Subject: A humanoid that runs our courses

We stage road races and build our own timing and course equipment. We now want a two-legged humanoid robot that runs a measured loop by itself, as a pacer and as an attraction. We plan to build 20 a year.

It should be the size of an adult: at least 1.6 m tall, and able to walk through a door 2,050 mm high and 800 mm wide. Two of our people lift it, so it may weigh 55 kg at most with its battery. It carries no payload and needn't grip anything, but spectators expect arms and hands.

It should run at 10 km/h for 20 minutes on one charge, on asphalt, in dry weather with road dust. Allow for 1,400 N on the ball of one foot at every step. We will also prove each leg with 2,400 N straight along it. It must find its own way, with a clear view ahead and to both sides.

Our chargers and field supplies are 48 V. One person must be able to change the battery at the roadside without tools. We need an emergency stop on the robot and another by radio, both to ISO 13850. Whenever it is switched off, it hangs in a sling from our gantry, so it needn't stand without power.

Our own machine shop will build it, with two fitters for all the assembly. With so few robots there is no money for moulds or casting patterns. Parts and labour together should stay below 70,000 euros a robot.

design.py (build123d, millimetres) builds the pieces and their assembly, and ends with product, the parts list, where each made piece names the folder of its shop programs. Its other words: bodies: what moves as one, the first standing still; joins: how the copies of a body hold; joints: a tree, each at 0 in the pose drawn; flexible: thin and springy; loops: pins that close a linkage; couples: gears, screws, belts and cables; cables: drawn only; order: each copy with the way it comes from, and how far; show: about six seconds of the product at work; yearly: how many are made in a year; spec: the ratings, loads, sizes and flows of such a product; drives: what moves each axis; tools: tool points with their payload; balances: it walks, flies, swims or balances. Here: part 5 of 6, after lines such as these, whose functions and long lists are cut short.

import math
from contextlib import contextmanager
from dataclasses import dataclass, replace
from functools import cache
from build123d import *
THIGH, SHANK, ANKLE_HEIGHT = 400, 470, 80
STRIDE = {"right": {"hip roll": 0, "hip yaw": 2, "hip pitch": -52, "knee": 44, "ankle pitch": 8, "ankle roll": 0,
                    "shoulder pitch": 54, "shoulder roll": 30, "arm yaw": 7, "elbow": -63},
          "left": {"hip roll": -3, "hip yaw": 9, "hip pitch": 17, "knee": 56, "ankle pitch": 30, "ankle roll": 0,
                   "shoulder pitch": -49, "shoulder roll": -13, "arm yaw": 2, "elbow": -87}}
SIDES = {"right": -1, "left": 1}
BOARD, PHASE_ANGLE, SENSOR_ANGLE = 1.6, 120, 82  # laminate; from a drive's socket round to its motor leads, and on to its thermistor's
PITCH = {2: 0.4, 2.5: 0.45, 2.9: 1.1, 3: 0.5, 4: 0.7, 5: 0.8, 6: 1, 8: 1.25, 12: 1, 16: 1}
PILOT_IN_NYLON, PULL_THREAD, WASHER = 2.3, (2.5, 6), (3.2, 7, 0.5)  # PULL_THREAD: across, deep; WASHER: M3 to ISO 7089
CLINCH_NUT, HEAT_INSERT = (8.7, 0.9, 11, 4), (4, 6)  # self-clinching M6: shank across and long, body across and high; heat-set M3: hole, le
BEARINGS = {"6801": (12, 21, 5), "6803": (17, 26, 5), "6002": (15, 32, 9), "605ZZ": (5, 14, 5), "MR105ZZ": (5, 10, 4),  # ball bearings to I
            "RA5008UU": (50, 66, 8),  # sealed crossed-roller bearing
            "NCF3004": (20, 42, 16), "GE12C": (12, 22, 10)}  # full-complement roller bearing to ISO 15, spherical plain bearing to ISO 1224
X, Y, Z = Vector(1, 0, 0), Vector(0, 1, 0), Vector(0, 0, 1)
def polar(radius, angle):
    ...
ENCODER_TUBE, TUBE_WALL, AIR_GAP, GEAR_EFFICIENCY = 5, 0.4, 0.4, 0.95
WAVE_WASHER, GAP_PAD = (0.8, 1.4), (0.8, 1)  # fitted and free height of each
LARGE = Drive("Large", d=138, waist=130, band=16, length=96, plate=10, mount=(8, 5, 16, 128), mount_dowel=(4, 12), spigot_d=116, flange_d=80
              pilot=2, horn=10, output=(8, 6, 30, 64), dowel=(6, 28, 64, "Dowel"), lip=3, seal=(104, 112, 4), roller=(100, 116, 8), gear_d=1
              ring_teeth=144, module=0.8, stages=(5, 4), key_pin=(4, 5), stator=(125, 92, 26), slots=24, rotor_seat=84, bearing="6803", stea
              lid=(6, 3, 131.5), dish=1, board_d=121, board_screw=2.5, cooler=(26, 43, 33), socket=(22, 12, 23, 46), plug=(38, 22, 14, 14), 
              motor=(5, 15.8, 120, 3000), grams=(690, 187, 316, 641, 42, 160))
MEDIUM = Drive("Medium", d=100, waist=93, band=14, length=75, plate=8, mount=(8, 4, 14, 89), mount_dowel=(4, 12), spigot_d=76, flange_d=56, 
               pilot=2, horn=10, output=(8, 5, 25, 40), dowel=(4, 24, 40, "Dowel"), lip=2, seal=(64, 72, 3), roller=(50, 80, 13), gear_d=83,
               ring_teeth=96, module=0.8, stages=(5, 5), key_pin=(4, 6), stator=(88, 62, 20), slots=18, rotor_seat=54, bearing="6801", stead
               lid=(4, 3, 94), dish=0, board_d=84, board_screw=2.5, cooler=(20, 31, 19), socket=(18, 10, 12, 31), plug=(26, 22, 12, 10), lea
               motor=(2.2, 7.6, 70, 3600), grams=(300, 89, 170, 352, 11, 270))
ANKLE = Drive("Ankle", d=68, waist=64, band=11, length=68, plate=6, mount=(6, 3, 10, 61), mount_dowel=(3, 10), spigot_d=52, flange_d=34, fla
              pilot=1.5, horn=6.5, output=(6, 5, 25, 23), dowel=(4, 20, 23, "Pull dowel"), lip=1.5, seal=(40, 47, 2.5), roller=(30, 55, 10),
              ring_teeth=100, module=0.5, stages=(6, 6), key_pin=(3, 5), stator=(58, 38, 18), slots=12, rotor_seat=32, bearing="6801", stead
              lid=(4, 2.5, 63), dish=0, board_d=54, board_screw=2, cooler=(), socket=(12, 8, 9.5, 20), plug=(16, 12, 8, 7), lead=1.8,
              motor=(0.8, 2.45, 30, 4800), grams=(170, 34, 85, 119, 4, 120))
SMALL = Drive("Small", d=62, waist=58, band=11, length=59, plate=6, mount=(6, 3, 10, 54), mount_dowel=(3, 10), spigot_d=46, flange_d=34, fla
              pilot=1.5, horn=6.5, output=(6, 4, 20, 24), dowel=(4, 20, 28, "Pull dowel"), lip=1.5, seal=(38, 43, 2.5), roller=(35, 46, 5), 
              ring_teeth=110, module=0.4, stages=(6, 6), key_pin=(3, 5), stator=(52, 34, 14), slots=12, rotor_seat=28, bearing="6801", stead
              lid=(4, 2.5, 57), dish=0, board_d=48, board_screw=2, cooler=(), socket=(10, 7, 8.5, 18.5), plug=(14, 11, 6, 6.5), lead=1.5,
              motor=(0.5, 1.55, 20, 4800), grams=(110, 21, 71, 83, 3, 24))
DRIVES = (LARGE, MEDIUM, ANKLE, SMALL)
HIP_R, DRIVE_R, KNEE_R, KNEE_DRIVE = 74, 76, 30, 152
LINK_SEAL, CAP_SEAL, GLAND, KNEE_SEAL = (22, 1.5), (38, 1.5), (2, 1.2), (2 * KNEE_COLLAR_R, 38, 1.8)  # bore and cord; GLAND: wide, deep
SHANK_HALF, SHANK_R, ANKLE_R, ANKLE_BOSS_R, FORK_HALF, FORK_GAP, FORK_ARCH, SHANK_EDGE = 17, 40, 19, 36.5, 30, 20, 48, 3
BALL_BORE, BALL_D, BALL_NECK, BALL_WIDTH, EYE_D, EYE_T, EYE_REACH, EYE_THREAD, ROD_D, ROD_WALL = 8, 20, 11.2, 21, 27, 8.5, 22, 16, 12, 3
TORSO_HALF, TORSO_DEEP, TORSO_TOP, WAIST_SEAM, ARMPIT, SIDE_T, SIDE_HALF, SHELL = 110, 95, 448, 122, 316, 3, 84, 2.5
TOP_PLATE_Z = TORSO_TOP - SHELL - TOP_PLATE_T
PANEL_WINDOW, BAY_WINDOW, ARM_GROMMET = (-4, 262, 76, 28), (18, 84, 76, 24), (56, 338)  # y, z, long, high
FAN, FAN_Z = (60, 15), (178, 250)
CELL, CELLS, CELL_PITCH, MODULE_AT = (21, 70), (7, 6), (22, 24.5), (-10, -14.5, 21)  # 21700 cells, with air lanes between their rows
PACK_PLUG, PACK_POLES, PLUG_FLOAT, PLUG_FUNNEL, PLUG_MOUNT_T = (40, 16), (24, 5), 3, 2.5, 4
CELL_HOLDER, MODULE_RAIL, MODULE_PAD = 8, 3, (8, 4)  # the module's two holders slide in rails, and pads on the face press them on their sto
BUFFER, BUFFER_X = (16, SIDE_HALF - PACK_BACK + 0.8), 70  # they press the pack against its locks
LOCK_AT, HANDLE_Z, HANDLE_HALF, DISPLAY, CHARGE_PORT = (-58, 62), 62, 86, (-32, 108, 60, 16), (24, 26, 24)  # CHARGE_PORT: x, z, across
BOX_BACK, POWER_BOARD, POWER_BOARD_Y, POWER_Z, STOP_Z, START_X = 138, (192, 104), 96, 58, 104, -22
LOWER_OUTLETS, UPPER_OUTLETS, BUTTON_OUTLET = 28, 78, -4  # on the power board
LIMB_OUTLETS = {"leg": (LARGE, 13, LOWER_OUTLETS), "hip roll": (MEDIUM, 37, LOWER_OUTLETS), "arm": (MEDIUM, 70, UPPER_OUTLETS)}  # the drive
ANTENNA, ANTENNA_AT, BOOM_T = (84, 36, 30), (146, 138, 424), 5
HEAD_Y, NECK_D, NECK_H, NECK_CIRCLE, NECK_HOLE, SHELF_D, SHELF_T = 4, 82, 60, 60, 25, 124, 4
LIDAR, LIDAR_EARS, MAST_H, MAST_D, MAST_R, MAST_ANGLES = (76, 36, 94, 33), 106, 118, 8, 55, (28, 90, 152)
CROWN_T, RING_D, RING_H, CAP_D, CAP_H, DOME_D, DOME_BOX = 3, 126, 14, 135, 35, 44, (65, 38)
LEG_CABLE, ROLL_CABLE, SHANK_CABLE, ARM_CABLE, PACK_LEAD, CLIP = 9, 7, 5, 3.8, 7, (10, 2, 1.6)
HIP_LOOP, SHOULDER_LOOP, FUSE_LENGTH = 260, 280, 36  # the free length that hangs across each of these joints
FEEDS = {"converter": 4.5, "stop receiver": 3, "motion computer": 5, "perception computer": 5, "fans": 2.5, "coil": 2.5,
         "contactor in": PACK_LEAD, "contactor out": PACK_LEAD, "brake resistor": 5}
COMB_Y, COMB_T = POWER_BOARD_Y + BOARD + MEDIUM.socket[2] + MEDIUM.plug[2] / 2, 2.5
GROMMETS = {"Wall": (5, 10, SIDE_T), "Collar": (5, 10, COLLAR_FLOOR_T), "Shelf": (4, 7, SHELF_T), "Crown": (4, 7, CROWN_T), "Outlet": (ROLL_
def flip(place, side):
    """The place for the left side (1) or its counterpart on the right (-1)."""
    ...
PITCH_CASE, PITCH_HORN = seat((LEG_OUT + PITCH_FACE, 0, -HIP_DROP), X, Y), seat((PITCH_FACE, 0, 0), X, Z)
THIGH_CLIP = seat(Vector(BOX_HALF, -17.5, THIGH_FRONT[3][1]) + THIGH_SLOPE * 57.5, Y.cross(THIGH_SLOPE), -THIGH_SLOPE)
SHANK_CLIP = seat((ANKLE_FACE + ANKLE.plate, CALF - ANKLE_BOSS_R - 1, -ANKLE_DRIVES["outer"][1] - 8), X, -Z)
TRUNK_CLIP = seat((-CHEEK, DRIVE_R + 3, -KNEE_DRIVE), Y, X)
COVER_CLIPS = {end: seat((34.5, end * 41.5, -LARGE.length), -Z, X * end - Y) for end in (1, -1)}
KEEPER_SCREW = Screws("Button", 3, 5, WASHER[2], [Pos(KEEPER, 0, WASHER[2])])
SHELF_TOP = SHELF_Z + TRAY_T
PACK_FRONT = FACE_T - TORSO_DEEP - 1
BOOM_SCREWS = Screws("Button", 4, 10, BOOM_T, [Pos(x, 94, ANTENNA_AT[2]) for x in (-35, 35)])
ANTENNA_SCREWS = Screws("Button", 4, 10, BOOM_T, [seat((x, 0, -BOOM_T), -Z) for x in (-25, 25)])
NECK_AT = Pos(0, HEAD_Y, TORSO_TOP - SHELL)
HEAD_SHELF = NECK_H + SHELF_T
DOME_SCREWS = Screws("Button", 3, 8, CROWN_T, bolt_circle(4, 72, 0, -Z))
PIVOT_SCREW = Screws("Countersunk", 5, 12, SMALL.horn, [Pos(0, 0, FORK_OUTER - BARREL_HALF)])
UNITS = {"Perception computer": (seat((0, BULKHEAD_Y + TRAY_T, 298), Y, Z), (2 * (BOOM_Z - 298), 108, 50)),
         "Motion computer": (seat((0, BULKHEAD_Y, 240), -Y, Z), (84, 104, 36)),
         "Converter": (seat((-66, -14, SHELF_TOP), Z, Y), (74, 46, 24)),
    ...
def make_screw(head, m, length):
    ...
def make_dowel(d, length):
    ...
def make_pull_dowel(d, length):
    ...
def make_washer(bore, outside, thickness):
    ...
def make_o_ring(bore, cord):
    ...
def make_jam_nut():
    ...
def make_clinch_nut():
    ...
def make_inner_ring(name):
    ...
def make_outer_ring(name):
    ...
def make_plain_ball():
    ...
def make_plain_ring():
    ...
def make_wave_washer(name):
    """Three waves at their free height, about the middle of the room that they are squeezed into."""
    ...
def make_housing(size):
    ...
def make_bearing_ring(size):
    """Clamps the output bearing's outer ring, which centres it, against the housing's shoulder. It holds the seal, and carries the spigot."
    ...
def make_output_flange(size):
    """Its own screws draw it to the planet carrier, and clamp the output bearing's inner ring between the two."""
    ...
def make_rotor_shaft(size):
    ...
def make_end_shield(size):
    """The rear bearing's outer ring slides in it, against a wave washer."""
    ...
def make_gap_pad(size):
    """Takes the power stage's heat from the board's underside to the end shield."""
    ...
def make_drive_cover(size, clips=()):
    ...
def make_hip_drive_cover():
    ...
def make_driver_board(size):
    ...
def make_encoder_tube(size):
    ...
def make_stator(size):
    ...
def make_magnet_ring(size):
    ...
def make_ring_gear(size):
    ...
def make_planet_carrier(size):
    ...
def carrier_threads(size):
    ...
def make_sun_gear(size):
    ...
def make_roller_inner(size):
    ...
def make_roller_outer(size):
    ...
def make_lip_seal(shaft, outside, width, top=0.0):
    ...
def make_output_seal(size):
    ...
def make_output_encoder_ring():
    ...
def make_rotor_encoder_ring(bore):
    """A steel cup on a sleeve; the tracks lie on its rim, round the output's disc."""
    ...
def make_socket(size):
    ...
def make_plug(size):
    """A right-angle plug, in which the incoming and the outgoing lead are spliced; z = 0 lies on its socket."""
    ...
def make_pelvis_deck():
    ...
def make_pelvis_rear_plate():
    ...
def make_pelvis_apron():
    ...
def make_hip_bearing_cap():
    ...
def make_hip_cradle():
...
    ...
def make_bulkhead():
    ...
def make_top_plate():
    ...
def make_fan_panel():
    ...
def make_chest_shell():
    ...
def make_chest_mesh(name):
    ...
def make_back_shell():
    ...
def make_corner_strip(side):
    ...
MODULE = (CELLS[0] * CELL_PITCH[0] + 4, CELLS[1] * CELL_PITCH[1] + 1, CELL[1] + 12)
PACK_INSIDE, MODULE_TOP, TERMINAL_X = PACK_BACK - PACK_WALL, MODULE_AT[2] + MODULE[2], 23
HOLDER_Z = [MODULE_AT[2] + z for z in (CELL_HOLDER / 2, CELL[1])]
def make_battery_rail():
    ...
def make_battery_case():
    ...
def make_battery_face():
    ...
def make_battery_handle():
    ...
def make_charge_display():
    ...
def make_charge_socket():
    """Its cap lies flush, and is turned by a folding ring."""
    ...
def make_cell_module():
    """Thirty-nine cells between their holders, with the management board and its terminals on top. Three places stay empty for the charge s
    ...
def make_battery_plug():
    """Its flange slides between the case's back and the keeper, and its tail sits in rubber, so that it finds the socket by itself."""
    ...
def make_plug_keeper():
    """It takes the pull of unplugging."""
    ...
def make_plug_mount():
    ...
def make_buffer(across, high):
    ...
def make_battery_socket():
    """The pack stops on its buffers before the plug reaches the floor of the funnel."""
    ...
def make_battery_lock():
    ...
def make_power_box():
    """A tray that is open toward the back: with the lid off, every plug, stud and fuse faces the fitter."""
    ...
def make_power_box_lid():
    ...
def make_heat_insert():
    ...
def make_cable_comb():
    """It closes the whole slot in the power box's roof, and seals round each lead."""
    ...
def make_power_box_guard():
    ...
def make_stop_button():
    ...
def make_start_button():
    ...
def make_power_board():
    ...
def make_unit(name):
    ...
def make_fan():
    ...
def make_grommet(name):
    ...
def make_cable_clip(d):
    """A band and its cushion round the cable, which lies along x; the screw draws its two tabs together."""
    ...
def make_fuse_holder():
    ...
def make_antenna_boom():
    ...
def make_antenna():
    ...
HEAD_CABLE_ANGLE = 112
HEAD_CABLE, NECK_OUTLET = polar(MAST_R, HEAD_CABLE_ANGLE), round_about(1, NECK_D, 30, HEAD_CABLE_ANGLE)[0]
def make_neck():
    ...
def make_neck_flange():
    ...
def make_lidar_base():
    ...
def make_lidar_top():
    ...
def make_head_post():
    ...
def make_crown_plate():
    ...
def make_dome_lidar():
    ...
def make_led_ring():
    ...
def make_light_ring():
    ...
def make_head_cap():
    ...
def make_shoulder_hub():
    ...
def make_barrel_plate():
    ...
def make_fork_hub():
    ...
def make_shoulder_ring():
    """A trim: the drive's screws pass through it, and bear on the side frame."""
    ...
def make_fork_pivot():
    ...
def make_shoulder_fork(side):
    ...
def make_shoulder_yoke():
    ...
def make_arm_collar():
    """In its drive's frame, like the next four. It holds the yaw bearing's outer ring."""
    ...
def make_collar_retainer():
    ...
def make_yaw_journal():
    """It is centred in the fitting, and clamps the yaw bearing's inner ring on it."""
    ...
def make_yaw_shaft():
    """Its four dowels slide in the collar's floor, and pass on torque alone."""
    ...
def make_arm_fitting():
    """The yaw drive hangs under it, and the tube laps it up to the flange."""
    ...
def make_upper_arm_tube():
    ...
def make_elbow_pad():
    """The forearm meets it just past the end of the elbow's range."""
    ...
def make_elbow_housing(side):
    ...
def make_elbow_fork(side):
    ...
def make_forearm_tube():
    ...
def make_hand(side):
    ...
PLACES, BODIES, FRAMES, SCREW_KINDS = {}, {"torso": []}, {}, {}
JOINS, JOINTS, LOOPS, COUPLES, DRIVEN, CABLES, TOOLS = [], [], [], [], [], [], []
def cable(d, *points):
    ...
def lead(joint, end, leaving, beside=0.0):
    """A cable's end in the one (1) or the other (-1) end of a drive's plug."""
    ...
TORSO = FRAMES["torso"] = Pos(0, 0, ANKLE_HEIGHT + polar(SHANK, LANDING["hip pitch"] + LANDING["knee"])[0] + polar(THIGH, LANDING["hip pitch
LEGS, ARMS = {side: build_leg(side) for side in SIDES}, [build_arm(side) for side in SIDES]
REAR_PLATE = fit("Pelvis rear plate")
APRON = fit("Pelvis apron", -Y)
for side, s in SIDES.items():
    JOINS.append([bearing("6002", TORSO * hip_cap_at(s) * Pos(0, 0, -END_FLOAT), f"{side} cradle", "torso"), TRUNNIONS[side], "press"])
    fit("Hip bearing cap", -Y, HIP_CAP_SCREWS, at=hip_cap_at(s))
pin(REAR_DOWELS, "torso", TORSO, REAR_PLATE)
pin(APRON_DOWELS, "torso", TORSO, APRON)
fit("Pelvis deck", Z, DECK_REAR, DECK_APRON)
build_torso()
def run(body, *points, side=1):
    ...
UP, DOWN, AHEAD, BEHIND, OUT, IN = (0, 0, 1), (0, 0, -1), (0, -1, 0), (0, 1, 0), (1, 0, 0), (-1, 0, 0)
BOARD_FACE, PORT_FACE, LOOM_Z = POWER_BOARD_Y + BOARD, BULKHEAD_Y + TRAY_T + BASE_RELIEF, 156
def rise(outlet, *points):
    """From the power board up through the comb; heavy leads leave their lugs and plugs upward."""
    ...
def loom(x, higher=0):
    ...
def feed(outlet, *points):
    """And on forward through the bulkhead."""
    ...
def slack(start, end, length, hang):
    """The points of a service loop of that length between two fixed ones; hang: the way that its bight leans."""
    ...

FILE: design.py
def wire_limbs(side):
    s = SIDES[side]
    own = lambda body: body if body == "torso" else f"{side} {body}"
    via = lambda body, *points: run(own(body), *points, side=s)
    through = lambda body, place, way, z, x=0: (own(body), FRAMES[own(body)] * flip(place, s), (x, 0, z), way)
    clipped = lambda body, place, d, x=0: through(body, place, X, d / 2 + CLIP[1], x)
    # A mirrored case has its plug's ends the other way round
    into = lambda joint, end, beside=0: lead(f"{side} {joint}", s * end, False, beside)
    out_of = lambda joint, end, beside=0: lead(f"{side} {joint}", s * end, True, beside)
    on_cover = lambda end, x: (own("hip"), FRAMES[own("hip")] * flip(PITCH_CASE, s) * COVER_CLIPS[s * end], (s * x, 0, LEG_CABLE / 2 + CLIP[1]), X * s)
    outlet = lambda limb, end: lead(f"{side} {limb} outlet", end, True)
    cable(ROLL_CABLE, outlet("hip roll", -1), through("torso", OUTLET_SEATS["Outlet"], Z, 0), *via("torso", ((22, 133, -22), (-0.6, 0.8, 0)), ((16, 158, -29), (0.3, 1.1, -0.8))),
          into("hip roll", -1))
    cable(LEG_CABLE, outlet("leg", -1), through("torso", OUTLET_SEATS["Trunk"], Z, 2), *via("torso", ((6, 94, -34), AHEAD), ((6, 50, -34), AHEAD), ((8, 2, -33), AHEAD)), into("hip yaw", 1, -5))
    cable(LEG_CABLE, out_of("hip yaw", 1, 5), *via("cradle", ((-29, -36, 42), IN), ((-63, -41, 8), (0, -0.2, -1)), ((-64, -50, -42), DOWN)),  # its bight takes up hip yaw
          *via("hip", ((-40, -11, -85), (0.6, 1, -0.1))), on_cover(1, -CLIP[0] / 2), on_cover(1, CLIP[0] / 2), into("hip pitch", 1))
    cable(LEG_CABLE, out_of("hip pitch", -1), on_cover(-1, -CLIP[0] / 2),
          *slack(on_cover(-1, CLIP[0] / 2), clipped("thigh", TRUNK_CLIP, LEG_CABLE, -CLIP[0] / 2), HIP_LOOP, Vector(-s, -1, -2)),
          *via("thigh", ((30, 85.5, -KNEE_DRIVE), OUT), ((104, 86, -158), (1, -0.1, 0.2))), into("knee crank", 1, 5))
    cable(SHANK_CABLE, out_of("knee crank", 1, -5), *via("thigh", ((131, 54, -180), (-0.2, 0, -1)), ((96, 34, -222), (-0.6, -1, -0.4)), ((76, -12, -240), (-0.5, -0.5, -0.7))),
          clipped("thigh", THIGH_CLIP, LEG_CABLE, -FUSE_LENGTH / 2))
    cable(SHANK_CABLE, clipped("thigh", THIGH_CLIP, LEG_CABLE, FUSE_LENGTH / 2), *via("thigh", ((47, -17, -350), (0, 0, -1)), ((50, -6, -THIGH), (0, 0.4, -1))), *via("shank", ((41, -25, -58), (-0.1, -0.15, -1))),
          clipped("shank", SHANK_CLIP, SHANK_CABLE), *via("shank", ((42, -23, -126), (0.2, 0.4, -1))), into("inner ankle crank", 1, -3))
    cable(SHANK_CABLE, out_of("inner ankle crank", 1, 3), *via("shank", ((SHANK_HALF, *SHANK_HOLE), IN), ((-SHANK_HALF, *SHANK_HOLE), IN)), into("outer ankle crank", 1))
    x = LIMB_OUTLETS["arm"][1]
    cable(ARM_CABLE, outlet("arm", 1), *via("torso", ((x, COMB_Y, WAIST_SEAM + 4), UP), *loom(x, 10), ((40, 8, 190), (0, -1, 1)), ((30, -30, 250), UP), ((12, -34, 300), UP)), into("shoulder pitch", -1))
    cable(ARM_CABLE, out_of("shoulder pitch", 1), *via("torso", ((50, 45, 318), (1, 0.3, 0.1))), through("torso", GROMMET_SEAT, Z, -10), through("torso", GROMMET_SEAT, Z, 3),
          *slack(*via("torso", ((126, ARM_GROMMET[0], 322), DOWN)), *via("yoke", ((-34, -32, -63), (4, 0, 1))), SHOULDER_LOOP, Vector(s, 1, 0)),
          *via("yoke", ((-17, -31, -49), (1, 0, 3)), ((-13, -31, -27), UP), ((-21, -31, 3), UP)), into("shoulder roll", -1))
    cable(ARM_CABLE, out_of("shoulder roll", 1), *via("yoke", ((21, -31, 4), DOWN), ((2, -30, -27), (-0.3, 0.2, -1)), ((0, -14, -41), (0, 1, -0.35)), ((0, 0, -60), DOWN), ((0, 0, -162), DOWN)),
          *via("upper arm", ((0, 0, -178), DOWN), ((0, -13, -195), (-0.3, -0.9, -0.2)), ((-22, -17, -194), (-0.6, 0.7, 0.4)), ((-23, 3, -182), (0.05, 1, 0.45))), into("arm yaw", 1))
    cable(ARM_CABLE, out_of("arm yaw", -1), *via("upper arm", ((21, 12, -197), (-0.1, -0.3, -1)), ((15, 2, -226), DOWN), ((29, 3, -260), (0.3, 0.2, -1))), into("elbow", -1))
    antenna = ANTENNA_AT[0] - ANTENNA[0] / 2
    cable(3, *via("torso", ((antenna, ANTENNA_AT[1], 432), IN), ((40, 132, 432), (-1, -0.3, 0)), ((18, 122, 420), DOWN), ((12, 105, 406), AHEAD)))


def wire_torso():
    feed("converter", ((-46, 23, 142), (-0.6, -1, -0.5)))
    feed("contactor in", ((47, -14, 165), OUT))
    feed("contactor out", ((51.7, 3.3, 148), (1, -1, 0)))
    feed("brake resistor", ((58, 26, 176), (1, -0.2, 0.8)), ((94, 20, 216), UP))
    feed("coil", ((16, 0, 150), AHEAD), ((47, -20, 142), OUT))
    cable(FEEDS["coil"], *run("torso", ((66, -30, SHELF_TOP + 46), UP), ((94, -24, 216), UP)))  # the same lead's second pair, on to the brake resistor's thermostat
    feed("motion computer", ((-17, 32, 178), UP), ((-17, 32, 198), UP))
    feed("stop receiver", ((-28, 8, 186), (-0.3, -0.3, 1)), ((-80, -2, 258), IN), ((-108, -2, 258), IN), ((-121, -2, 241), DOWN))
    feed("fans", ((12, -26, 153), AHEAD), ((29, -SIDE_HALF + FAN[1], FAN_Z[0] - 14), AHEAD))
    cable(2.5, *run("torso", ((29, -SIDE_HALF + FAN[1], FAN_Z[0] + 14), BEHIND), ((29, -52, sum(FAN_Z) / 2), UP), ((29, -SIDE_HALF + FAN[1], FAN_Z[1] - 14), AHEAD)))
    rise("perception computer", ((0, 92, 177), UP))
    cable(2.5, *run("torso", ((0, BOX_BACK + SIDE_T - 20, STOP_Z), AHEAD), ((-2, 109, 92), DOWN), ((BUTTON_OUTLET, BOARD_FACE, UPPER_OUTLETS + 2), AHEAD)))  # stop button
    cable(2.5, *run("torso", ((START_X, BOX_BACK + SIDE_T - 16, STOP_Z), AHEAD), ((START_X, 112, 90), DOWN), ((-13, 109, 76), (1, -0.3, 0)), ((BUTTON_OUTLET, BOARD_FACE, UPPER_OUTLETS - 2), AHEAD)))  # start button
    cable(3, *run("torso", ((0, -20, SHELF_TOP + 18), UP), ((0, 26, 198), UP)))  # inertial unit
    cable(4, *run("torso", ((24, 30, 282), UP), ((24, PORT_FACE, 310), BEHIND)))  # Ethernet between the computers
    for x in (DISPLAY[0] - 3, DISPLAY[0] + 3):  # charge display
        cable(1.5, *run("torso", ((x, PACK_FRONT + 5, DISPLAY[1]), BEHIND), ((x, -62, DISPLAY[1] + 1), BEHIND), ((x, -55, MODULE_TOP), DOWN)))
    for s in SIDES.values():  # the pack's two leads to its floating plug
        cable(PACK_LEAD, *run("torso", ((TERMINAL_X, MODULE_AT[1] + MODULE[1] / 2 - 20, MODULE_TOP + 4.5), BEHIND), ((19, PACK_INSIDE - 6.5, 84), (-0.2, 0, -1)),
                              ((16, PACK_INSIDE - 8, POWER_Z + PACK_PLUG[1] / 2), DOWN), side=s))
    cable(4, *run("torso", ((CHARGE_PORT[0], PACK_FRONT + 10, CHARGE_PORT[1] + 8), UP), ((CHARGE_PORT[0], PACK_FRONT + 12, MODULE_TOP - 20), UP),
                  ((CHARGE_PORT[0], MODULE_AT[1] - MODULE[1] / 2 + CELL_PITCH[1], MODULE_TOP - 4), BEHIND)))  # charge socket
    cable(2, *run("torso", ((86, BAY_WINDOW[0] - FAN[0] / 2, 72), AHEAD), ((MODULE_AT[0] + MODULE[0] / 2 - 2, MODULE_AT[1] - CELL_PITCH[1], HOLDER_Z[1] - CELL_HOLDER / 2), UP)))  # pack fan
    cable(3, *run("torso", ((0, MODULE_AT[1] + MODULE[1] / 2 - 16, MODULE_TOP - 3), BEHIND), ((0, PACK_INSIDE - 6.5, 84), DOWN), ((0, PACK_INSIDE - 8, POWER_Z + PACK_PLUG[1] / 2), DOWN)))  # the pack's CAN pair
    up_neck = lambda x: run("torso", ((x, PORT_FACE, 410), AHEAD), ((x, 28, 414), (0, -1, 0.3)), ((x, HEAD_Y, TOP_PLATE_Z), UP))
    in_head = lambda radius, z, out, up, angle=HEAD_CABLE_ANGLE: ("torso", TORSO * NECK_AT, (*polar(radius, angle), z), (*polar(out, angle), up))
    cable(5, *up_neck(5), in_head(0, HEAD_SHELF, 0, 1))
    top = HEAD_SHELF + MAST_H + CROWN_T
    cable(4, *up_neck(-4), ("torso", TORSO * NECK_AT * NECK_OUTLET, (0, 0, -1), Z), in_head(MAST_R, 50, 0, 1), in_head(MAST_R, top, 0, 1), in_head(35, top + 22, -1, 0))
    cable(2, in_head(DOME_BOX[0] / 2, top + 16, 1, 0, 0), in_head(46, top + BOARD, 0, -1, 7))


for side in SIDES:
    wire_limbs(side)
wire_torso()


def copies(name, piece):
    return [Part(piece.wrapped.Moved(place.wrapped)) for place in PLACES[name]]


if __name__ == "__main__":
    assembly = Compound(children=[
        *copies("Large housing", make_housing(LARGE)),  # Large housing
        *copies("Large bearing ring", make_bearing_ring(LARGE)),  # Large bearing ring
        *copies("Large output flange", make_output_flange(LARGE)),  # Large output flange
        *copies("Large rotor shaft", make_rotor_shaft(LARGE)),  # Large rotor shaft
        *copies("Large end shield", make_end_shield(LARGE)),  # Large end shield
        *copies("Large gap pad", make_gap_pad(LARGE)),  # Large gap pad
        *copies("Large drive cover", make_drive_cover(LARGE)),  # Large drive cover
        *copies("Hip drive cover", make_hip_drive_cover()),  # Hip drive cover
        *copies("Large driver board", make_driver_board(LARGE)),  # Large driver board
        *copies("Large encoder tube", make_encoder_tube(LARGE)),  # Large encoder tube
        *copies("Large stator", make_stator(LARGE)),  # Large stator
        *copies("Large magnet ring", make_magnet_ring(LARGE)),  # Large magnet ring
        *copies("Large ring gear", make_ring_gear(LARGE)),  # Large ring gear
        *copies("Large planet carrier", make_planet_carrier(LARGE)),  # Large planet carrier
        *copies("Large sun gear", make_sun_gear(LARGE)),  # Large sun gear
        *copies("Large roller inner", make_roller_inner(LARGE)),  # Large roller inner
        *copies("Large roller outer", make_roller_outer(LARGE)),  # Large roller outer
        *copies("Large lip seal", make_output_seal(LARGE)),  # Large lip seal
        *copies("Large inner shim", make_washer(*LARGE.shim("inner"))),  # Large inner shim
        *copies("Large outer shim", make_washer(*LARGE.shim("outer"))),  # Large outer shim
        *copies("Large socket", make_socket(LARGE)),  # Large socket
        *copies("Large plug", make_plug(LARGE)),  # Large plug
        *copies("Medium housing", make_housing(MEDIUM)),  # Medium housing
        *copies("Medium bearing ring", make_bearing_ring(MEDIUM)),  # Medium bearing ring
        *copies("Medium output flange", make_output_flange(MEDIUM)),  # Medium output flange
        *copies("Medium rotor shaft", make_rotor_shaft(MEDIUM)),  # Medium rotor shaft
        *copies("Medium end shield", make_end_shield(MEDIUM)),  # Medium end shield
        *copies("Medium gap pad", make_gap_pad(MEDIUM)),  # Medium gap pad
        *copies("Medium drive cover", make_drive_cover(MEDIUM)),  # Medium drive cover
        *copies("Medium driver board", make_driver_board(MEDIUM)),  # Medium driver board
        *copies("Medium encoder tube", make_encoder_tube(MEDIUM)),  # Medium encoder tube
        *copies("Medium stator", make_stator(MEDIUM)),  # Medium stator
        *copies("Medium magnet ring", make_magnet_ring(MEDIUM)),  # Medium magnet ring
        *copies("Medium ring gear", make_ring_gear(MEDIUM)),  # Medium ring gear
        *copies("Medium planet carrier", make_planet_carrier(MEDIUM)),  # Medium planet carrier
        *copies("Medium sun gear", make_sun_gear(MEDIUM)),  # Medium sun gear
        *copies("Medium roller inner", make_roller_inner(MEDIUM)),  # Medium roller inner
        *copies("Medium roller outer", make_roller_outer(MEDIUM)),  # Medium roller outer
        *copies("Medium lip seal", make_output_seal(MEDIUM)),  # Medium lip seal
        *copies("Medium inner shim", make_washer(*MEDIUM.shim("inner"))),  # Medium inner shim
        *copies("Medium outer shim", make_washer(*MEDIUM.shim("outer"))),  # Medium outer shim
        *copies("Medium socket", make_socket(MEDIUM)),  # Medium socket
        *copies("Medium plug", make_plug(MEDIUM)),  # Medium plug
        *copies("Ankle housing", make_housing(ANKLE)),  # Ankle housing
        *copies("Ankle bearing ring", make_bearing_ring(ANKLE)),  # Ankle bearing ring
        *copies("Ankle output flange", make_output_flange(ANKLE)),  # Ankle output flange
        *copies("Ankle rotor shaft", make_rotor_shaft(ANKLE)),  # Ankle rotor shaft
        *copies("Ankle end shield", make_end_shield(ANKLE)),  # Ankle end shield
        *copies("Ankle drive cover", make_drive_cover(ANKLE)),  # Ankle drive cover
        *copies("Ankle driver board", make_driver_board(ANKLE)),  # Ankle driver board
        *copies("Ankle encoder tube", make_encoder_tube(ANKLE)),  # Ankle encoder tube
        *copies("Ankle stator", make_stator(ANKLE)),  # Ankle stator
        *copies("Ankle magnet ring", make_magnet_ring(ANKLE)),  # Ankle magnet ring
        *copies("Ankle ring gear", make_ring_gear(ANKLE)),  # Ankle ring gear
        *copies("Ankle planet carrier", make_planet_carrier(ANKLE)),  # Ankle planet carrier
        *copies("Ankle sun gear", make_sun_gear(ANKLE)),  # Ankle sun gear
        *copies("Ankle roller inner", make_roller_inner(ANKLE)),  # Ankle roller inner
        *copies("Ankle roller outer", make_roller_outer(ANKLE)),  # Ankle roller outer
        *copies("Ankle lip seal", make_output_seal(ANKLE)),  # Ankle lip seal
        *copies("Ankle inner shim", make_washer(*ANKLE.shim("inner"))),  # Ankle inner shim
        *copies("Ankle outer shim", make_washer(*ANKLE.shim("outer"))),  # Ankle outer shim
        *copies("Ankle socket", make_socket(ANKLE)),  # Ankle socket
        *copies("Ankle plug", make_plug(ANKLE)),  # Ankle plug
        *copies("Small housing", make_housing(SMALL)),  # Small housing
        *copies("Small bearing ring", make_bearing_ring(SMALL)),  # Small bearing ring
        *copies("Small output flange", make_output_flange(SMALL)),  # Small output flange
        *copies("Small rotor shaft", make_rotor_shaft(SMALL)),  # Small rotor shaft
        *copies("Small end shield", make_end_shield(SMALL)),  # Small end shield
        *copies("Small drive cover", make_drive_cover(SMALL)),  # Small drive cover
        *copies("Small driver board", make_driver_board(SMALL)),  # Small driver board
        *copies("Small encoder tube", make_encoder_tube(SMALL)),  # Small encoder tube
        *copies("Small stator", make_stator(SMALL)),  # Small stator
        *copies("Small magnet ring", make_magnet_ring(SMALL)),  # Small magnet ring
        *copies("Small ring gear", make_ring_gear(SMALL)),  # Small ring gear
        *copies("Small planet carrier", make_planet_carrier(SMALL)),  # Small planet carrier
        *copies("Small sun gear", make_sun_gear(SMALL)),  # Small sun gear
        *copies("Small roller inner", make_roller_inner(SMALL)),  # Small roller inner
        *copies("Small roller outer", make_roller_outer(SMALL)),  # Small roller outer
        *copies("Small lip seal", make_output_seal(SMALL)),  # Small lip seal
        *copies("Small inner shim", make_washer(*SMALL.shim("inner"))),  # Small inner shim
        *copies("Small outer shim", make_washer(*SMALL.shim("outer"))),  # Small outer shim
        *copies("Small socket", make_socket(SMALL)),  # Small socket
        *copies("Small plug", make_plug(SMALL)),  # Small plug
        *copies("Output encoder ring", make_output_encoder_ring()),  # Output encoder ring
        *copies("Rotor encoder ring 12", make_rotor_encoder_ring(12)),  # Rotor encoder ring 12
        *copies("Rotor encoder ring 17", make_rotor_encoder_ring(17)),  # Rotor encoder ring 17
        *copies("Pelvis deck", make_pelvis_deck()),  # Pelvis deck
        *copies("Pelvis rear plate", make_pelvis_rear_plate()),  # Pelvis rear plate
        *copies("Pelvis apron", make_pelvis_apron()),  # Pelvis apron
        *copies("Hip bearing cap", make_hip_bearing_cap()),  # Hip bearing cap
        *copies("Hip cradle", make_hip_cradle()),  # Hip cradle
        *copies("Cradle trunnion", make_cradle_trunnion()),  # Cradle trunnion
        *copies("Trunnion pin", make_trunnion_pin()),  # Trunnion pin
        *copies("Hip bracket", make_hip_bracket()),  # Hip bracket
        *copies("Left thigh frame", make_thigh_frame(1)),  # Left thigh frame
        *copies("Right thigh frame", make_thigh_frame(-1)),  # Right thigh frame
        *copies("Left thigh box", make_thigh_box(1)),  # Left thigh box
        *copies("Right thigh box", make_thigh_box(-1)),  # Right thigh box
        *copies("Thigh cap", make_thigh_cap()),  # Thigh cap
        *copies("Left knee crank", make_knee_crank(1)),  # Left knee crank
        *copies("Right knee crank", make_knee_crank(-1)),  # Right knee crank
        *copies("Knee link", make_knee_link()),  # Knee link
        *copies("Link pin", make_link_pin()),  # Link pin
        *copies("Crank bearing", make_needle_bearing("Crank bearing")),  # Crank bearing
        *copies("Needle bearing", make_needle_bearing("Needle bearing")),  # Needle bearing
        *copies("Stub ring", make_stub_ring()),  # Stub ring
        *copies("Knee shaft", make_knee_shaft()),  # Knee shaft
        *copies("Knee cap", make_knee_cap()),  # Knee cap
        *copies("Knee cap seal", make_o_ring(*CAP_SEAL)),  # Knee cap seal
        *copies("Knee seal", make_lip_seal(*KNEE_SEAL)),  # Knee seal
        *copies("Link seal", make_o_ring(*LINK_SEAL)),  # Link seal
        *copies("Keeper washer", make_washer(*WASHER)),  # Keeper washer
        *copies("Left shank", make_shank(1)),  # Left shank
        *copies("Right shank", make_shank(-1)),  # Right shank
        *copies("Ankle crank", make_ankle_crank()),  # Ankle crank
        *copies("Inner ankle rod", make_ankle_rod("inner")),  # Inner ankle rod
        *copies("Outer ankle rod", make_ankle_rod("outer")),  # Outer ankle rod
        *copies("Rod end", make_rod_end()),  # Rod end
        *copies("Rod ball", make_rod_ball()),  # Rod ball
        *copies("Ankle cross", make_ankle_cross()),  # Ankle cross
        *copies("Ankle journal", make_ankle_journal()),  # Ankle journal
        *copies("Foot bracket", make_foot_bracket()),  # Foot bracket
        *copies("Foot plate", make_foot_plate()),  # Foot plate
        *copies("Midsole", make_midsole()),  # Midsole
        *copies("Outsole", make_outsole()),  # Outsole
        *copies("Left side frame", make_side_frame(1)),  # Left side frame
        *copies("Right side frame", make_side_frame(-1)),  # Right side frame
        *copies("Left side panel", make_side_panel(1)),  # Left side panel
        *copies("Right side panel", make_side_panel(-1)),  # Right side panel
        *copies("Corner post", make_corner_post()),  # Corner post
        *copies("Shelf", make_shelf()),  # Shelf
        *copies("Bulkhead", make_bulkhead()),  # Bulkhead
        *copies("Top plate", make_top_plate()),  # Top plate
        *copies("Fan panel", make_fan_panel()),  # Fan panel
        *copies("Chest shell", make_chest_shell()),  # Chest shell
        *copies("Lower chest mesh", make_chest_mesh("Lower")),  # Lower chest mesh
        *copies("Upper chest mesh", make_chest_mesh("Upper")),  # Upper chest mesh
        *copies("Back shell", make_back_shell()),  # Back shell
        *copies("Left corner strip", make_corner_strip(1)),  # Left corner strip
        *copies("Right corner strip", make_corner_strip(-1)),  # Right corner strip
        *copies("Battery rail", make_battery_rail()),  # Battery rail
        *copies("Battery case", make_battery_case()),  # Battery case
        *copies("Battery face", make_battery_face()),  # Battery face
        *copies("Battery handle", make_battery_handle()),  # Battery handle
        *copies("Charge display", make_charge_display()),  # Charge display
        *copies("Charge socket", make_charge_socket()),  # Charge socket
        *copies("Cell module", make_cell_module()),  # Cell module
        *copies("Battery plug", make_battery_plug()),  # Battery plug
        *copies("Plug mount", make_plug_mount()),  # Plug mount
        *copies("Pack buffer", make_buffer(*BUFFER)),  # Pack buffer
        *copies("Module pad", make_buffer(*MODULE_PAD)),  # Module pad
        *copies("Plug keeper", make_plug_keeper()),  # Plug keeper
        *copies("Battery socket", make_battery_socket()),  # Battery socket
        *copies("Battery lock", make_battery_lock()),  # Battery lock
        *copies("Power box", make_power_box()),  # Power box
        *copies("Power box lid", make_power_box_lid()),  # Power box lid
        *copies("Heat-set insert", make_heat_insert()),  # Heat-set insert
        *copies("Cable comb", make_cable_comb()),  # Cable comb
        *copies("Power box guard", make_power_box_guard()),  # Power box guard
        *copies("Stop button", make_stop_button()),  # Stop button
        *copies("Start button", make_start_button()),  # Start button
        *copies("Power board", make_power_board()),  # Power board
        *copies("Brake resistor", make_unit("Brake resistor")),  # Brake resistor
        *copies("Contactor", make_unit("Contactor")),  # Contactor
        *copies("Converter", make_unit("Converter")),  # Converter
        *copies("Inertial unit", make_unit("Inertial unit")),  # Inertial unit
        *copies("Motion computer", make_unit("Motion computer")),  # Motion computer
        *copies("Perception computer", make_unit("Perception computer")),  # Perception computer
        *copies("Stop receiver", make_unit("Stop receiver")),  # Stop receiver
        *copies("Fan", make_fan()),  # Fan
        *copies("Collar grommet", make_grommet("Collar")),  # Collar grommet
        *copies("Crown grommet", make_grommet("Crown")),  # Crown grommet
        *copies("Outlet grommet", make_grommet("Outlet")),  # Outlet grommet
        *copies("Shelf grommet", make_grommet("Shelf")),  # Shelf grommet
        *copies("Trunk grommet", make_grommet("Trunk")),  # Trunk grommet
        *copies("Wall grommet", make_grommet("Wall")),  # Wall grommet
        *copies("Cable clip", make_cable_clip(SHANK_CABLE)),  # Cable clip
        *copies("Trunk clip", make_cable_clip(LEG_CABLE)),  # Trunk clip
        *copies("Fuse holder", make_fuse_holder()),  # Fuse holder
        *copies("Antenna boom", make_antenna_boom()),  # Antenna boom
        *copies("Antenna", make_antenna()),  # Antenna
        *copies("Neck", make_neck()),  # Neck
        *copies("Neck flange", make_neck_flange()),  # Neck flange
        *copies("Lidar base", make_lidar_base()),  # Lidar base
        *copies("Lidar top", make_lidar_top()),  # Lidar top
        *copies("Head post", make_head_post()),  # Head post
        *copies("Crown plate", make_crown_plate()),  # Crown plate
        *copies("Dome lidar", make_dome_lidar()),  # Dome lidar
        *copies("LED ring", make_led_ring()),  # LED ring
        *copies("Light ring", make_light_ring()),  # Light ring
        *copies("Head cap", make_head_cap()),  # Head cap
        *copies("Shoulder hub", make_shoulder_hub()),  # Shoulder hub
        *copies("Barrel plate", make_barrel_plate()),  # Barrel plate
        *copies("Fork hub", make_fork_hub()),  # Fork hub
        *copies("Shoulder ring", make_shoulder_ring()),  # Shoulder ring
        *copies("Fork pivot", make_fork_pivot()),  # Fork pivot
        *copies("Left shoulder fork", make_shoulder_fork(1)),  # Left shoulder fork
        *copies("Right shoulder fork", make_shoulder_fork(-1)),  # Right shoulder fork
        *copies("Shoulder yoke", make_shoulder_yoke()),  # Shoulder yoke
        *copies("Arm collar", make_arm_collar()),  # Arm collar
        *copies("Collar retainer", make_collar_retainer()),  # Collar retainer
        *copies("Yaw journal", make_yaw_journal()),  # Yaw journal
        *copies("Yaw shaft", make_yaw_shaft()),  # Yaw shaft
        *copies("Arm fitting", make_arm_fitting()),  # Arm fitting
        *copies("Upper arm tube", make_upper_arm_tube()),  # Upper arm tube
        *copies("Elbow pad", make_elbow_pad()),  # Elbow pad
        *copies("Left elbow housing", make_elbow_housing(1)),  # Left elbow housing
        *copies("Right elbow housing", make_elbow_housing(-1)),  # Right elbow housing
        *copies("Left elbow fork", make_elbow_fork(1)),  # Left elbow fork
        *copies("Right elbow fork", make_elbow_fork(-1)),  # Right elbow fork
        *copies("Forearm tube", make_forearm_tube()),  # Forearm tube
        *copies("Left hand", make_hand(1)),  # Left hand
        *copies("Right hand", make_hand(-1)),  # Right hand
        *copies("Jam nut", make_jam_nut()),  # Jam nut
        *copies("Clinch nut", make_clinch_nut()),  # Clinch nut
        *copies("Bearing 6002 inner ring", make_inner_ring("6002")),  # Bearing 6002 inner ring
        *copies("Bearing 6801 inner ring", make_inner_ring("6801")),  # Bearing 6801 inner ring
        *copies("Bearing 6803 inner ring", make_inner_ring("6803")),  # Bearing 6803 inner ring
        *copies("Bearing NCF3004 inner ring", make_inner_ring("NCF3004")),  # Bearing NCF3004 inner ring
        *copies("Bearing 6002 outer ring", make_outer_ring("6002")),  # Bearing 6002 outer ring
        *copies("Bearing 605ZZ inner ring", make_inner_ring("605ZZ")),  # Bearing 605ZZ inner ring
        *copies("Bearing 605ZZ outer ring", make_outer_ring("605ZZ")),  # Bearing 605ZZ outer ring
        *copies("Bearing MR105ZZ inner ring", make_inner_ring("MR105ZZ")),  # Bearing MR105ZZ inner ring
        *copies("Bearing MR105ZZ outer ring", make_outer_ring("MR105ZZ")),  # Bearing MR105ZZ outer ring
        *copies("Bearing RA5008UU inner ring", make_inner_ring("RA5008UU")),  # Bearing RA5008UU inner ring
        *copies("Bearing RA5008UU outer ring", make_outer_ring("RA5008UU")),  # Bearing RA5008UU outer ring
        *copies("Bearing 6801 outer ring", make_outer_ring("6801")),  # Bearing 6801 outer ring
        *copies("Bearing 6803 outer ring", make_outer_ring("6803")),  # Bearing 6803 outer ring
        *copies("Bearing NCF3004 outer ring", make_outer_ring("NCF3004")),  # Bearing NCF3004 outer ring
        *copies("Bearing GE12C inner ring", make_plain_ball()),  # Bearing GE12C inner ring
        *copies("Bearing GE12C outer ring", make_plain_ring()),  # Bearing GE12C outer ring
        *copies("Wave washer 6801", make_wave_washer("6801")),  # Wave washer 6801
        *copies("Wave washer 6803", make_wave_washer("6803")),  # Wave washer 6803
        *copies("Button screw M3x10", make_screw("Button", 3, 10)),  # Button screw M3x10
        *copies("Button screw M3x5", make_screw("Button", 3, 5)),  # Button screw M3x5
        *copies("Button screw M3x6", make_screw("Button", 3, 6)),  # Button screw M3x6

        *copies("Button screw M3x8", make_screw("Button", 3, 8)),  # Button screw M3x8
        *copies("Button screw M4x10", make_screw("Button", 4, 10)),  # Button screw M4x10
        *copies("Button screw M4x12", make_screw("Button", 4, 12)),  # Button screw M4x12
        *copies("Button screw M4x20", make_screw("Button", 4, 20)),  # Button screw M4x20
        *copies("Button screw M4x8", make_screw("Button", 4, 8)),  # Button screw M4x8
        *copies("Button screw M4x8 painted", make_screw("Button", 4, 8)),  # Button screw M4x8 painted
        *copies("Button screw M5x10", make_screw("Button", 5, 10)),  # Button screw M5x10
        *copies("Button screw M5x12", make_screw("Button", 5, 12)),  # Button screw M5x12
        *copies("Cap screw M2.5x10", make_screw("Cap", 2.5, 10)),  # Cap screw M2.5x10
        *copies("Cap screw M2.5x6", make_screw("Cap", 2.5, 6)),  # Cap screw M2.5x6
        *copies("Cap screw M2.5x8", make_screw("Cap", 2.5, 8)),  # Cap screw M2.5x8
        *copies("Cap screw M2x6", make_screw("Cap", 2, 6)),  # Cap screw M2x6
        *copies("Cap screw M3x10", make_screw("Cap", 3, 10)),  # Cap screw M3x10
        *copies("Cap screw M3x12", make_screw("Cap", 3, 12)),  # Cap screw M3x12
        *copies("Cap screw M3x20", make_screw("Cap", 3, 20)),  # Cap screw M3x20
        *copies("Cap screw M3x8", make_screw("Cap", 3, 8)),  # Cap screw M3x8
        *copies("Cap screw M4x12", make_screw("Cap", 4, 12)),  # Cap screw M4x12
        *copies("Cap screw M4x14", make_screw("Cap", 4, 14)),  # Cap screw M4x14
        *copies("Cap screw M4x16", make_screw("Cap", 4, 16)),  # Cap screw M4x16
        *copies("Cap screw M5x12", make_screw("Cap", 5, 12)),  # Cap screw M5x12
        *copies("Cap screw M5x16", make_screw("Cap", 5, 16)),  # Cap screw M5x16
        *copies("Cap screw M5x25", make_screw("Cap", 5, 25)),  # Cap screw M5x25
        *copies("Cap screw M6x10", make_screw("Cap", 6, 10)),  # Cap screw M6x10
        *copies("Cap screw M6x30", make_screw("Cap", 6, 30)),  # Cap screw M6x30
        *copies("Cap screw M8x30", make_screw("Cap", 8, 30)),  # Cap screw M8x30
        *copies("Countersunk screw M2.5x8", make_screw("Countersunk", 2.5, 8)),  # Countersunk screw M2.5x8
        *copies("Countersunk screw M3x10", make_screw("Countersunk", 3, 10)),  # Countersunk screw M3x10
        *copies("Countersunk screw M3x8", make_screw("Countersunk", 3, 8)),  # Countersunk screw M3x8
        *copies("Countersunk screw M5x12", make_screw("Countersunk", 5, 12)),  # Countersunk screw M5x12
        *copies("Countersunk screw M5x30", make_screw("Countersunk", 5, 30)),  # Countersunk screw M5x30
        *copies("Countersunk screw M6x16", make_screw("Countersunk", 6, 16)),  # Countersunk screw M6x16
        *copies("Tapping screw 2.9x9.5", make_screw("Tapping", 2.9, 9.5)),  # Tapping screw 2.9x9.5
        *copies("Dowel 3x10", make_dowel(3, 10)),  # Dowel 3x10
        *copies("Pull dowel 4x20", make_pull_dowel(4, 20)),  # Pull dowel 4x20
        *copies("Dowel 3x5", make_dowel(3, 5)),  # Dowel 3x5
        *copies("Dowel 4x12", make_dowel(4, 12)),  # Dowel 4x12
        *copies("Dowel 4x24", make_dowel(4, 24)),  # Dowel 4x24
        *copies("Dowel 4x5", make_dowel(4, 5)),  # Dowel 4x5
        *copies("Dowel 4x6", make_dowel(4, 6)),  # Dowel 4x6
        *copies("Dowel 6x28", make_dowel(6, 28)),  # Dowel 6x28
    ])


def made(material, finish, *names):
    return {n: {"folder": n.lower().replace(" ", "_"), "material": material, "finish": finish} for n in names}


def bought(name, finish, material, grams, threads=()):
    return {"bought": name, "finish": finish, "material": material, "grams": grams, **({"threads": list(threads)} if threads else {})}


def steel_ring(bore, outside, width):
    """Its mass in grams."""
    return round(math.pi / 4 * (outside ** 2 - bore ** 2) * width * 0.00785, 2)


def tapped_holes(holes):
    return [{"male": False, "d": h.d, "pitch": PITCH[h.d], "from": list(h.place.position), "to": list((h.place * Pos(0, 0, -h.depth)).position)} for h in holes]


def male_thread(d, pitch, start, end):
    return [{"male": True, "d": d, "pitch": pitch, "from": [0, 0, start], "to": [0, 0, end]}]


def sized(*names):
    return [f"{size.name} {n}" for size in DRIVES for n in names]


def paired(*names):
    return [f"{side.title()} {n}" for side in SIDES for n in names]


def drive_parts(size):
    motor = "frameless brushless motor {0} x {2} with thermistor, 48 V, ".format(*size.stator) + "{} N m rated, {} N m peak at {} A, {} rpm".format(*size.motor)
    gears = f"two-stage planetary reducer set {size.gear_d} x {size.z_joint - size.z_motor:g}, module {size.module}, {size.ratio}:1"
    roller = "crossed-roller bearing {} x {} x {}".format(*size.roller)
    stator, magnets, ring_gear, carrier, sun, races = size.grams
    hybrid = "keyed right-angle 2+2 power and CAN connector {} x {}, 80 V, ".format(*size.socket) + f"{size.motor[2]} A peak"
    parts = {"stator": bought(motor, "copper", "copper", stator), "magnet ring": bought(motor, "nickel steel", "steel", magnets),
             "ring gear": bought(gears, "blackened steel", "steel", ring_gear), "sun gear": bought(gears, "steel", "steel", sun),
             "planet carrier": bought(gears, "steel", "steel", carrier, tapped_holes(carrier_threads(size))),
             "roller inner": bought(roller, "steel", "steel", races / 2), "roller outer": bought(roller, "steel", "steel", races / 2),
             "lip seal": bought("shaft seal {} x {} x {}".format(*size.seal), "black rubber", "rubber NBR", round(size.seal[0] / 20)),  # no stock size: its maker cuts it to order
             **{f"{race} shim": bought("shim ring {:g} x {:g}, from {} thick in steps of 0.02".format(*size.shim(race)), "steel", "steel", steel_ring(*size.shim(race)))
                for race in ("inner", "outer")},
             "socket": bought("board socket of " + hybrid, "black plastic", "PA6", round(math.prod(size.socket[:3]) / 700, 1)),
             "plug": bought("cable plug of " + hybrid, "#202022 plastic", "PA6", round(math.prod(size.plug[:3]) / 600, 1))}
    if size.cooler:
        near, far, half = size.cooler
        parts["gap pad"] = bought(f"self-adhesive insulating gap pad {far - near} x {2 * half} x {GAP_PAD[1]}, 6 W/m K", "#8890a0 rubber", "silicone", round((far - near) * half / 160, 1))
    return {f"{size.name} {n}": part for n, part in parts.items()}


def stride(front, back):
    pose = {}
    for side, source in (("right", front), ("left", back)):
        for name, angle in STRIDE[source].items():
            pose[f"{side} {name}"] = angle * (SIDES[side] * SIDES[source] if name.endswith(("roll", "yaw")) else 1) - STRIDE[side][name]
    return pose


def passing(stance, swing):
    """Mid-stance: one leg under the body, the other folded on its way forward."""
    angles = {stance: {"hip pitch": -22, "knee": 46, "ankle pitch": -24}, swing: {"hip pitch": -42, "knee": 120, "ankle pitch": 15}}
    pose = {}
    for side, s in SIDES.items():
        rest = {"hip roll": 0, "hip yaw": 0, "ankle roll": 4 * s * (side == swing), "shoulder pitch": 0, "shoulder roll": -18 * s, "arm yaw": 0, "elbow": -75}
        pose.update({f"{side} {name}": angle - STRIDE[side][name] for name, angle in {**rest, **angles[side]}.items()})
    return pose


WHITE, BLACK, ANODISED = "#e4e4e0 paint", "#262628 plastic", "black anodised"
SCREW_STANDARDS = {"Cap": "ISO4762 M", "Button": "ISO7380 M", "Countersunk": "ISO10642 M", "Tapping": "TAPPING "}
SOLE, ROD_END, LIDAR_UNIT = "running-shoe sole unit, size 44", "high-misalignment rod end M8, ball bore 8", "spinning lidar, 32 lines, 12 V 10 W"
product = {
    "name": "Running humanoid robot",
    "yearly": 20,
    "pieces": {
        **made("aluminium 7075-T6", ANODISED, *sized("housing", "bearing ring", "output flange", "end shield"), "Pelvis deck", "Pelvis rear plate", "Pelvis apron", "Hip bearing cap",
               "Hip cradle", "Cradle trunnion", "Hip bracket", "Knee cap", "Ankle crank", "Foot bracket", "Foot plate", "Arm collar", "Collar retainer"),
        **made("aluminium 7075-T6", "aluminium", *sized("rotor shaft"), *paired("knee crank"), "Knee link", "Shoulder hub", "Barrel plate", "Yaw journal", "Yaw shaft"),
        **made("aluminium 7075-T6", WHITE, *paired("thigh frame", "thigh box", "shank"), "Fork hub"),
        **made("aluminium 6061-T6", ANODISED, "Neck", "Neck flange", "Head post", "Crown plate", "Antenna boom", "Fork pivot", "Outer ankle rod", "Inner ankle rod"),
        **made("aluminium 6061-T6", "aluminium", "Corner post", "Top plate"),
        **made("aluminium 6061-T6", WHITE, "Upper arm tube", "Forearm tube", "Arm fitting"),
        **made("aluminium 5052-H32", WHITE, *paired("side frame", "side panel"), "Lower chest mesh", "Upper chest mesh", "Power box guard"),
        **made("aluminium 5052-H32", "aluminium", "Shelf", "Bulkhead", "Fan panel", "Plug keeper"),
        **made("alloy steel 42CrMo4", "blackened steel", "Trunnion pin", "Knee shaft", "Ankle cross", "Ankle journal"),
        **made("bearing steel 100Cr6", "steel", "Link pin"),
        **made("stainless steel 304", "stainless steel", *sized("encoder tube")),
        **made("acetal (POM)", BLACK, "Battery rail"),
        **made("PA12", WHITE, "Chest shell", "Back shell", "Battery face", "Thigh cap", "Shoulder yoke", *paired("corner strip", "shoulder fork", "elbow housing", "elbow fork")),
        **made("PA12", BLACK, *sized("drive cover"), "Hip drive cover", *paired("hand"), "Battery case", "Battery handle", "Power box", "Power box lid", "Head cap", "Shoulder ring"),
        **made("rubber EPDM", "black rubber", "Elbow pad", "Cable comb", "Plug mount"),
        **made("resin", "#3550f0 plastic", "Light ring"),
        **made("FR4", "green plastic", *sized("driver board"), "Power board"),
        **{name: part for size in DRIVES for name, part in drive_parts(size).items()},
        **{name: {"bought": f"{SCREW_STANDARDS[s.head]}{s.m}x{s.length}", "finish": WHITE if s.painted or s is PIVOT_SCREW else "blackened steel"} for name, s in SCREW_KINDS.items()},
        **{name: {"bought": name.replace("Dowel", "ISO2338")} for name in PLACES if name.startswith("Dowel")},
        "Pull dowel 4x20": bought("hardened pull dowel DIN 7979 D 4 x 20, with inside thread", "steel", "steel", 1.8),
        **{f"Bearing {name} {race} ring": {"bought": f"BEARING {name}"} for name in BEARINGS if name.isdigit() for race in ("inner", "outer")},
        **{f"Bearing NCF3004 {race} ring": bought("full-complement cylindrical roller bearing NCF3004, 26 kN static", "steel", "steel", grams) for race, grams in (("inner", 32), ("outer", 78))},
        **{f"Bearing GE12C {race} ring": bought("PTFE-lined spherical plain bearing GE12C, 28 kN static", "steel", "steel", 8.5) for race in ("inner", "outer")},
        **{f"Bearing {name} {race} ring": bought("shielded miniature ball bearing {}, {} x {} x {}".format(name, *BEARINGS[name]), "steel", "steel", grams * share)
           for name, grams in (("605ZZ", 3.6), ("MR105ZZ", 1.2)) for race, share in (("inner", 0.25), ("outer", 0.75))},
        **{f"Bearing RA5008UU {race} ring": bought("sealed crossed-roller bearing RA5008UU, 50 x 66 x 8, 7.2 kN static", "steel", "steel", grams) for race, grams in (("inner", 22), ("outer", 58))},
        **{f"Wave washer {name}": {**bought(f"wave spring washer for bearing {name}, 25 N at {WAVE_WASHER[0]} mm", "steel", "steel", grams), "flexible": True} for name, grams in (("6801", 0.21), ("6803", 0.31))},
        "Jam nut": {"bought": f"ISO4035 M{BALL_BORE}"},
        "Keeper washer": {"bought": f"ISO7089 M{KEEPER_SCREW.m}"},
        **{name: {"bought": "ORING {}x{}".format(*sizes), "material": "rubber NBR"} for name, sizes in (("Link seal", LINK_SEAL), ("Knee cap seal", CAP_SEAL))},
        "Knee seal": bought("shaft seal {} x {} x {}".format(*KNEE_SEAL), "black rubber", "rubber NBR", 1.5),  # no stock size: its maker cuts it to order
        "Clinch nut": {"bought": "CLINCH M6"},
        "Heat-set insert": {"bought": f"INSERT M3x{HEAT_INSERT[1]}"},
        **{f"Rotor encoder ring {bore}": bought(f"axial nonius code disc with hub, 32 and 31 pole pairs, {bore} x 34", "blackened steel", "steel", 15) for bore in (12, 17)},
        "Output encoder ring": bought(f"axial nonius code disc with hub, 16 and 15 pole pairs, {ENCODER_TUBE} x 18.4", "blackened steel", "steel", 2.5),
        "Needle bearing": bought("full-complement drawn-cup needle bearing HN1612, 22 kN static", "steel", "steel", 15),
        "Crank bearing": bought("drawn-cup needle bearing HK2512, 15 kN static", "steel", "steel", 21),
        "Stub ring": bought("needle bearing inner ring LR 20 x 25 x 12.5", "steel", "steel", 17),
        "Rod end": bought(ROD_END, "blackened steel", "steel", 27, male_thread(BALL_BORE, PITCH[BALL_BORE], -EYE_D / 2 - 1, -EYE_REACH - EYE_THREAD)),
        "Rod ball": bought(ROD_END, "chrome", "steel", 26),
        "Midsole": bought(SOLE, "#eeeeea plastic", "foam", 130),
        "Outsole": bought(SOLE, "black rubber", "rubber", 50),
        "Cell module": bought("lithium-ion module 13S3P 21700, 48 V 15 Ah, 135 A, with 150 A fuse, thermistors and a protection board with shunt, CAN, output switch and 12 V fan outlet", "#3f7fb8 plastic", "steel", 3000),
        "Charge display": bought("battery charge display with on/off button, 48 V", "#101412 plastic", "ABS", 12),
        "Charge socket": bought("flush charging socket with ring cap, 60 V 10 A", "#e4e4e0 plastic", "PA6", 12),
        "Battery socket": bought("blind-mate battery socket with funnel, 2+2 power and CAN, 80 V 150 A", "black plastic", "PA6", 25),
        "Battery plug": bought("floating blind-mate battery plug, 2+2 power and CAN, 80 V 150 A", "black plastic", "PA6", 45),
        "Pack buffer": bought("self-adhesive rubber buffer {} x {}".format(*BUFFER), "black rubber", "rubber EPDM", 1.6),
        "Module pad": bought("self-adhesive rubber buffer {} x {}".format(*MODULE_PAD), "black rubber", "rubber EPDM", 0.2),
        "Start button": bought("sealed push button M12, normally open, 24 V 2 A", "#303032 plastic", "PA6", 6, male_thread(12, 1, 0, -16)),
        "Brake resistor": bought("aluminium-housed brake resistor 1.5 ohm, 100 W, 2.5 kJ a pulse, with normally closed 120 C thermostat", "aluminium", "aluminium", 130),
        "Fuse holder": bought("sealed in-line fuse holder with 20 A fuse, 80 V", "black plastic", "PA6", 6),
        "Battery lock": bought("index plunger M6, pin 4, with rest position", "stainless steel", "steel", 18, male_thread(6, 1, 0, -9)),
        "Stop button": bought("emergency stop button M16, normally closed, 24 V 3 A", "#303032 plastic", "PA6", 18, male_thread(16, 1, 0, -20)),
        "Perception computer": bought("perception computer with satellite receiver, 12 V 60 W", ANODISED, "aluminium", 950,
                                      tapped_holes(BOOM_SCREWS.at(UNITS["Perception computer"][0].inverse()).tapped())),
        "Motion computer": bought("motion computer with five CAN ports, 12 V 25 W", ANODISED, "aluminium", 320),
        "Converter": bought("DC-DC converter 48 V to 12 V, 200 W", "aluminium", "aluminium", 140),
        "Contactor": bought("sealed contactor 60 V 150 A, coil 12 V 4.5 W", "black plastic", "PA6", 170),
        "Inertial unit": bought("inertial measurement unit, 5 V", "#b03020 paint", "aluminium", 35),
        "Stop receiver": bought("radio stop receiver with relay, 12 V", "aluminium", "aluminium", 50),
        "Fan": bought("fan 60 x 15, 12 V 2 W", "black plastic", "PBT-GF30", 40),
        **{f"{name} grommet": bought("cable grommet {} x {}, groove {}".format(*sizes), "black rubber", "rubber EPDM", 1) for name, sizes in GROMMETS.items()},
        "Cable clip": bought(f"rubber-lined P-clip DIN 3016 for cable {SHANK_CABLE}, hole M3", "black rubber", "steel", 2.5),
        "Trunk clip": bought(f"rubber-lined P-clip DIN 3016 for cable {LEG_CABLE}, hole M3", "black rubber", "steel", 4),
        "Antenna": bought("satellite antenna, 5 V", BLACK, "ABS", 60, tapped_holes(ANTENNA_SCREWS.tapped())),
        "Lidar base": bought(LIDAR_UNIT, ANODISED, "aluminium", 280),
        "Lidar top": bought(LIDAR_UNIT, "aluminium", "aluminium", 210),
        "Dome lidar": bought("dome lidar 65 x 65 x 60, 12 V 7 W", "#10303c plastic", "aluminium", 265, tapped_holes(DOME_SCREWS.tapped())),
        "LED ring": bought("LED ring, 24 blue lamps, 12 V 2 W", "white plastic", "FR4", 10),
    },
    "bodies": BODIES,
    "joins": JOINS,
    "joints": JOINTS,
    "loops": LOOPS,
    "couples": COUPLES,
    "drives": DRIVEN,
    "tools": TOOLS,  # the hands are rigid dummies and carry nothing
    "balances": True,
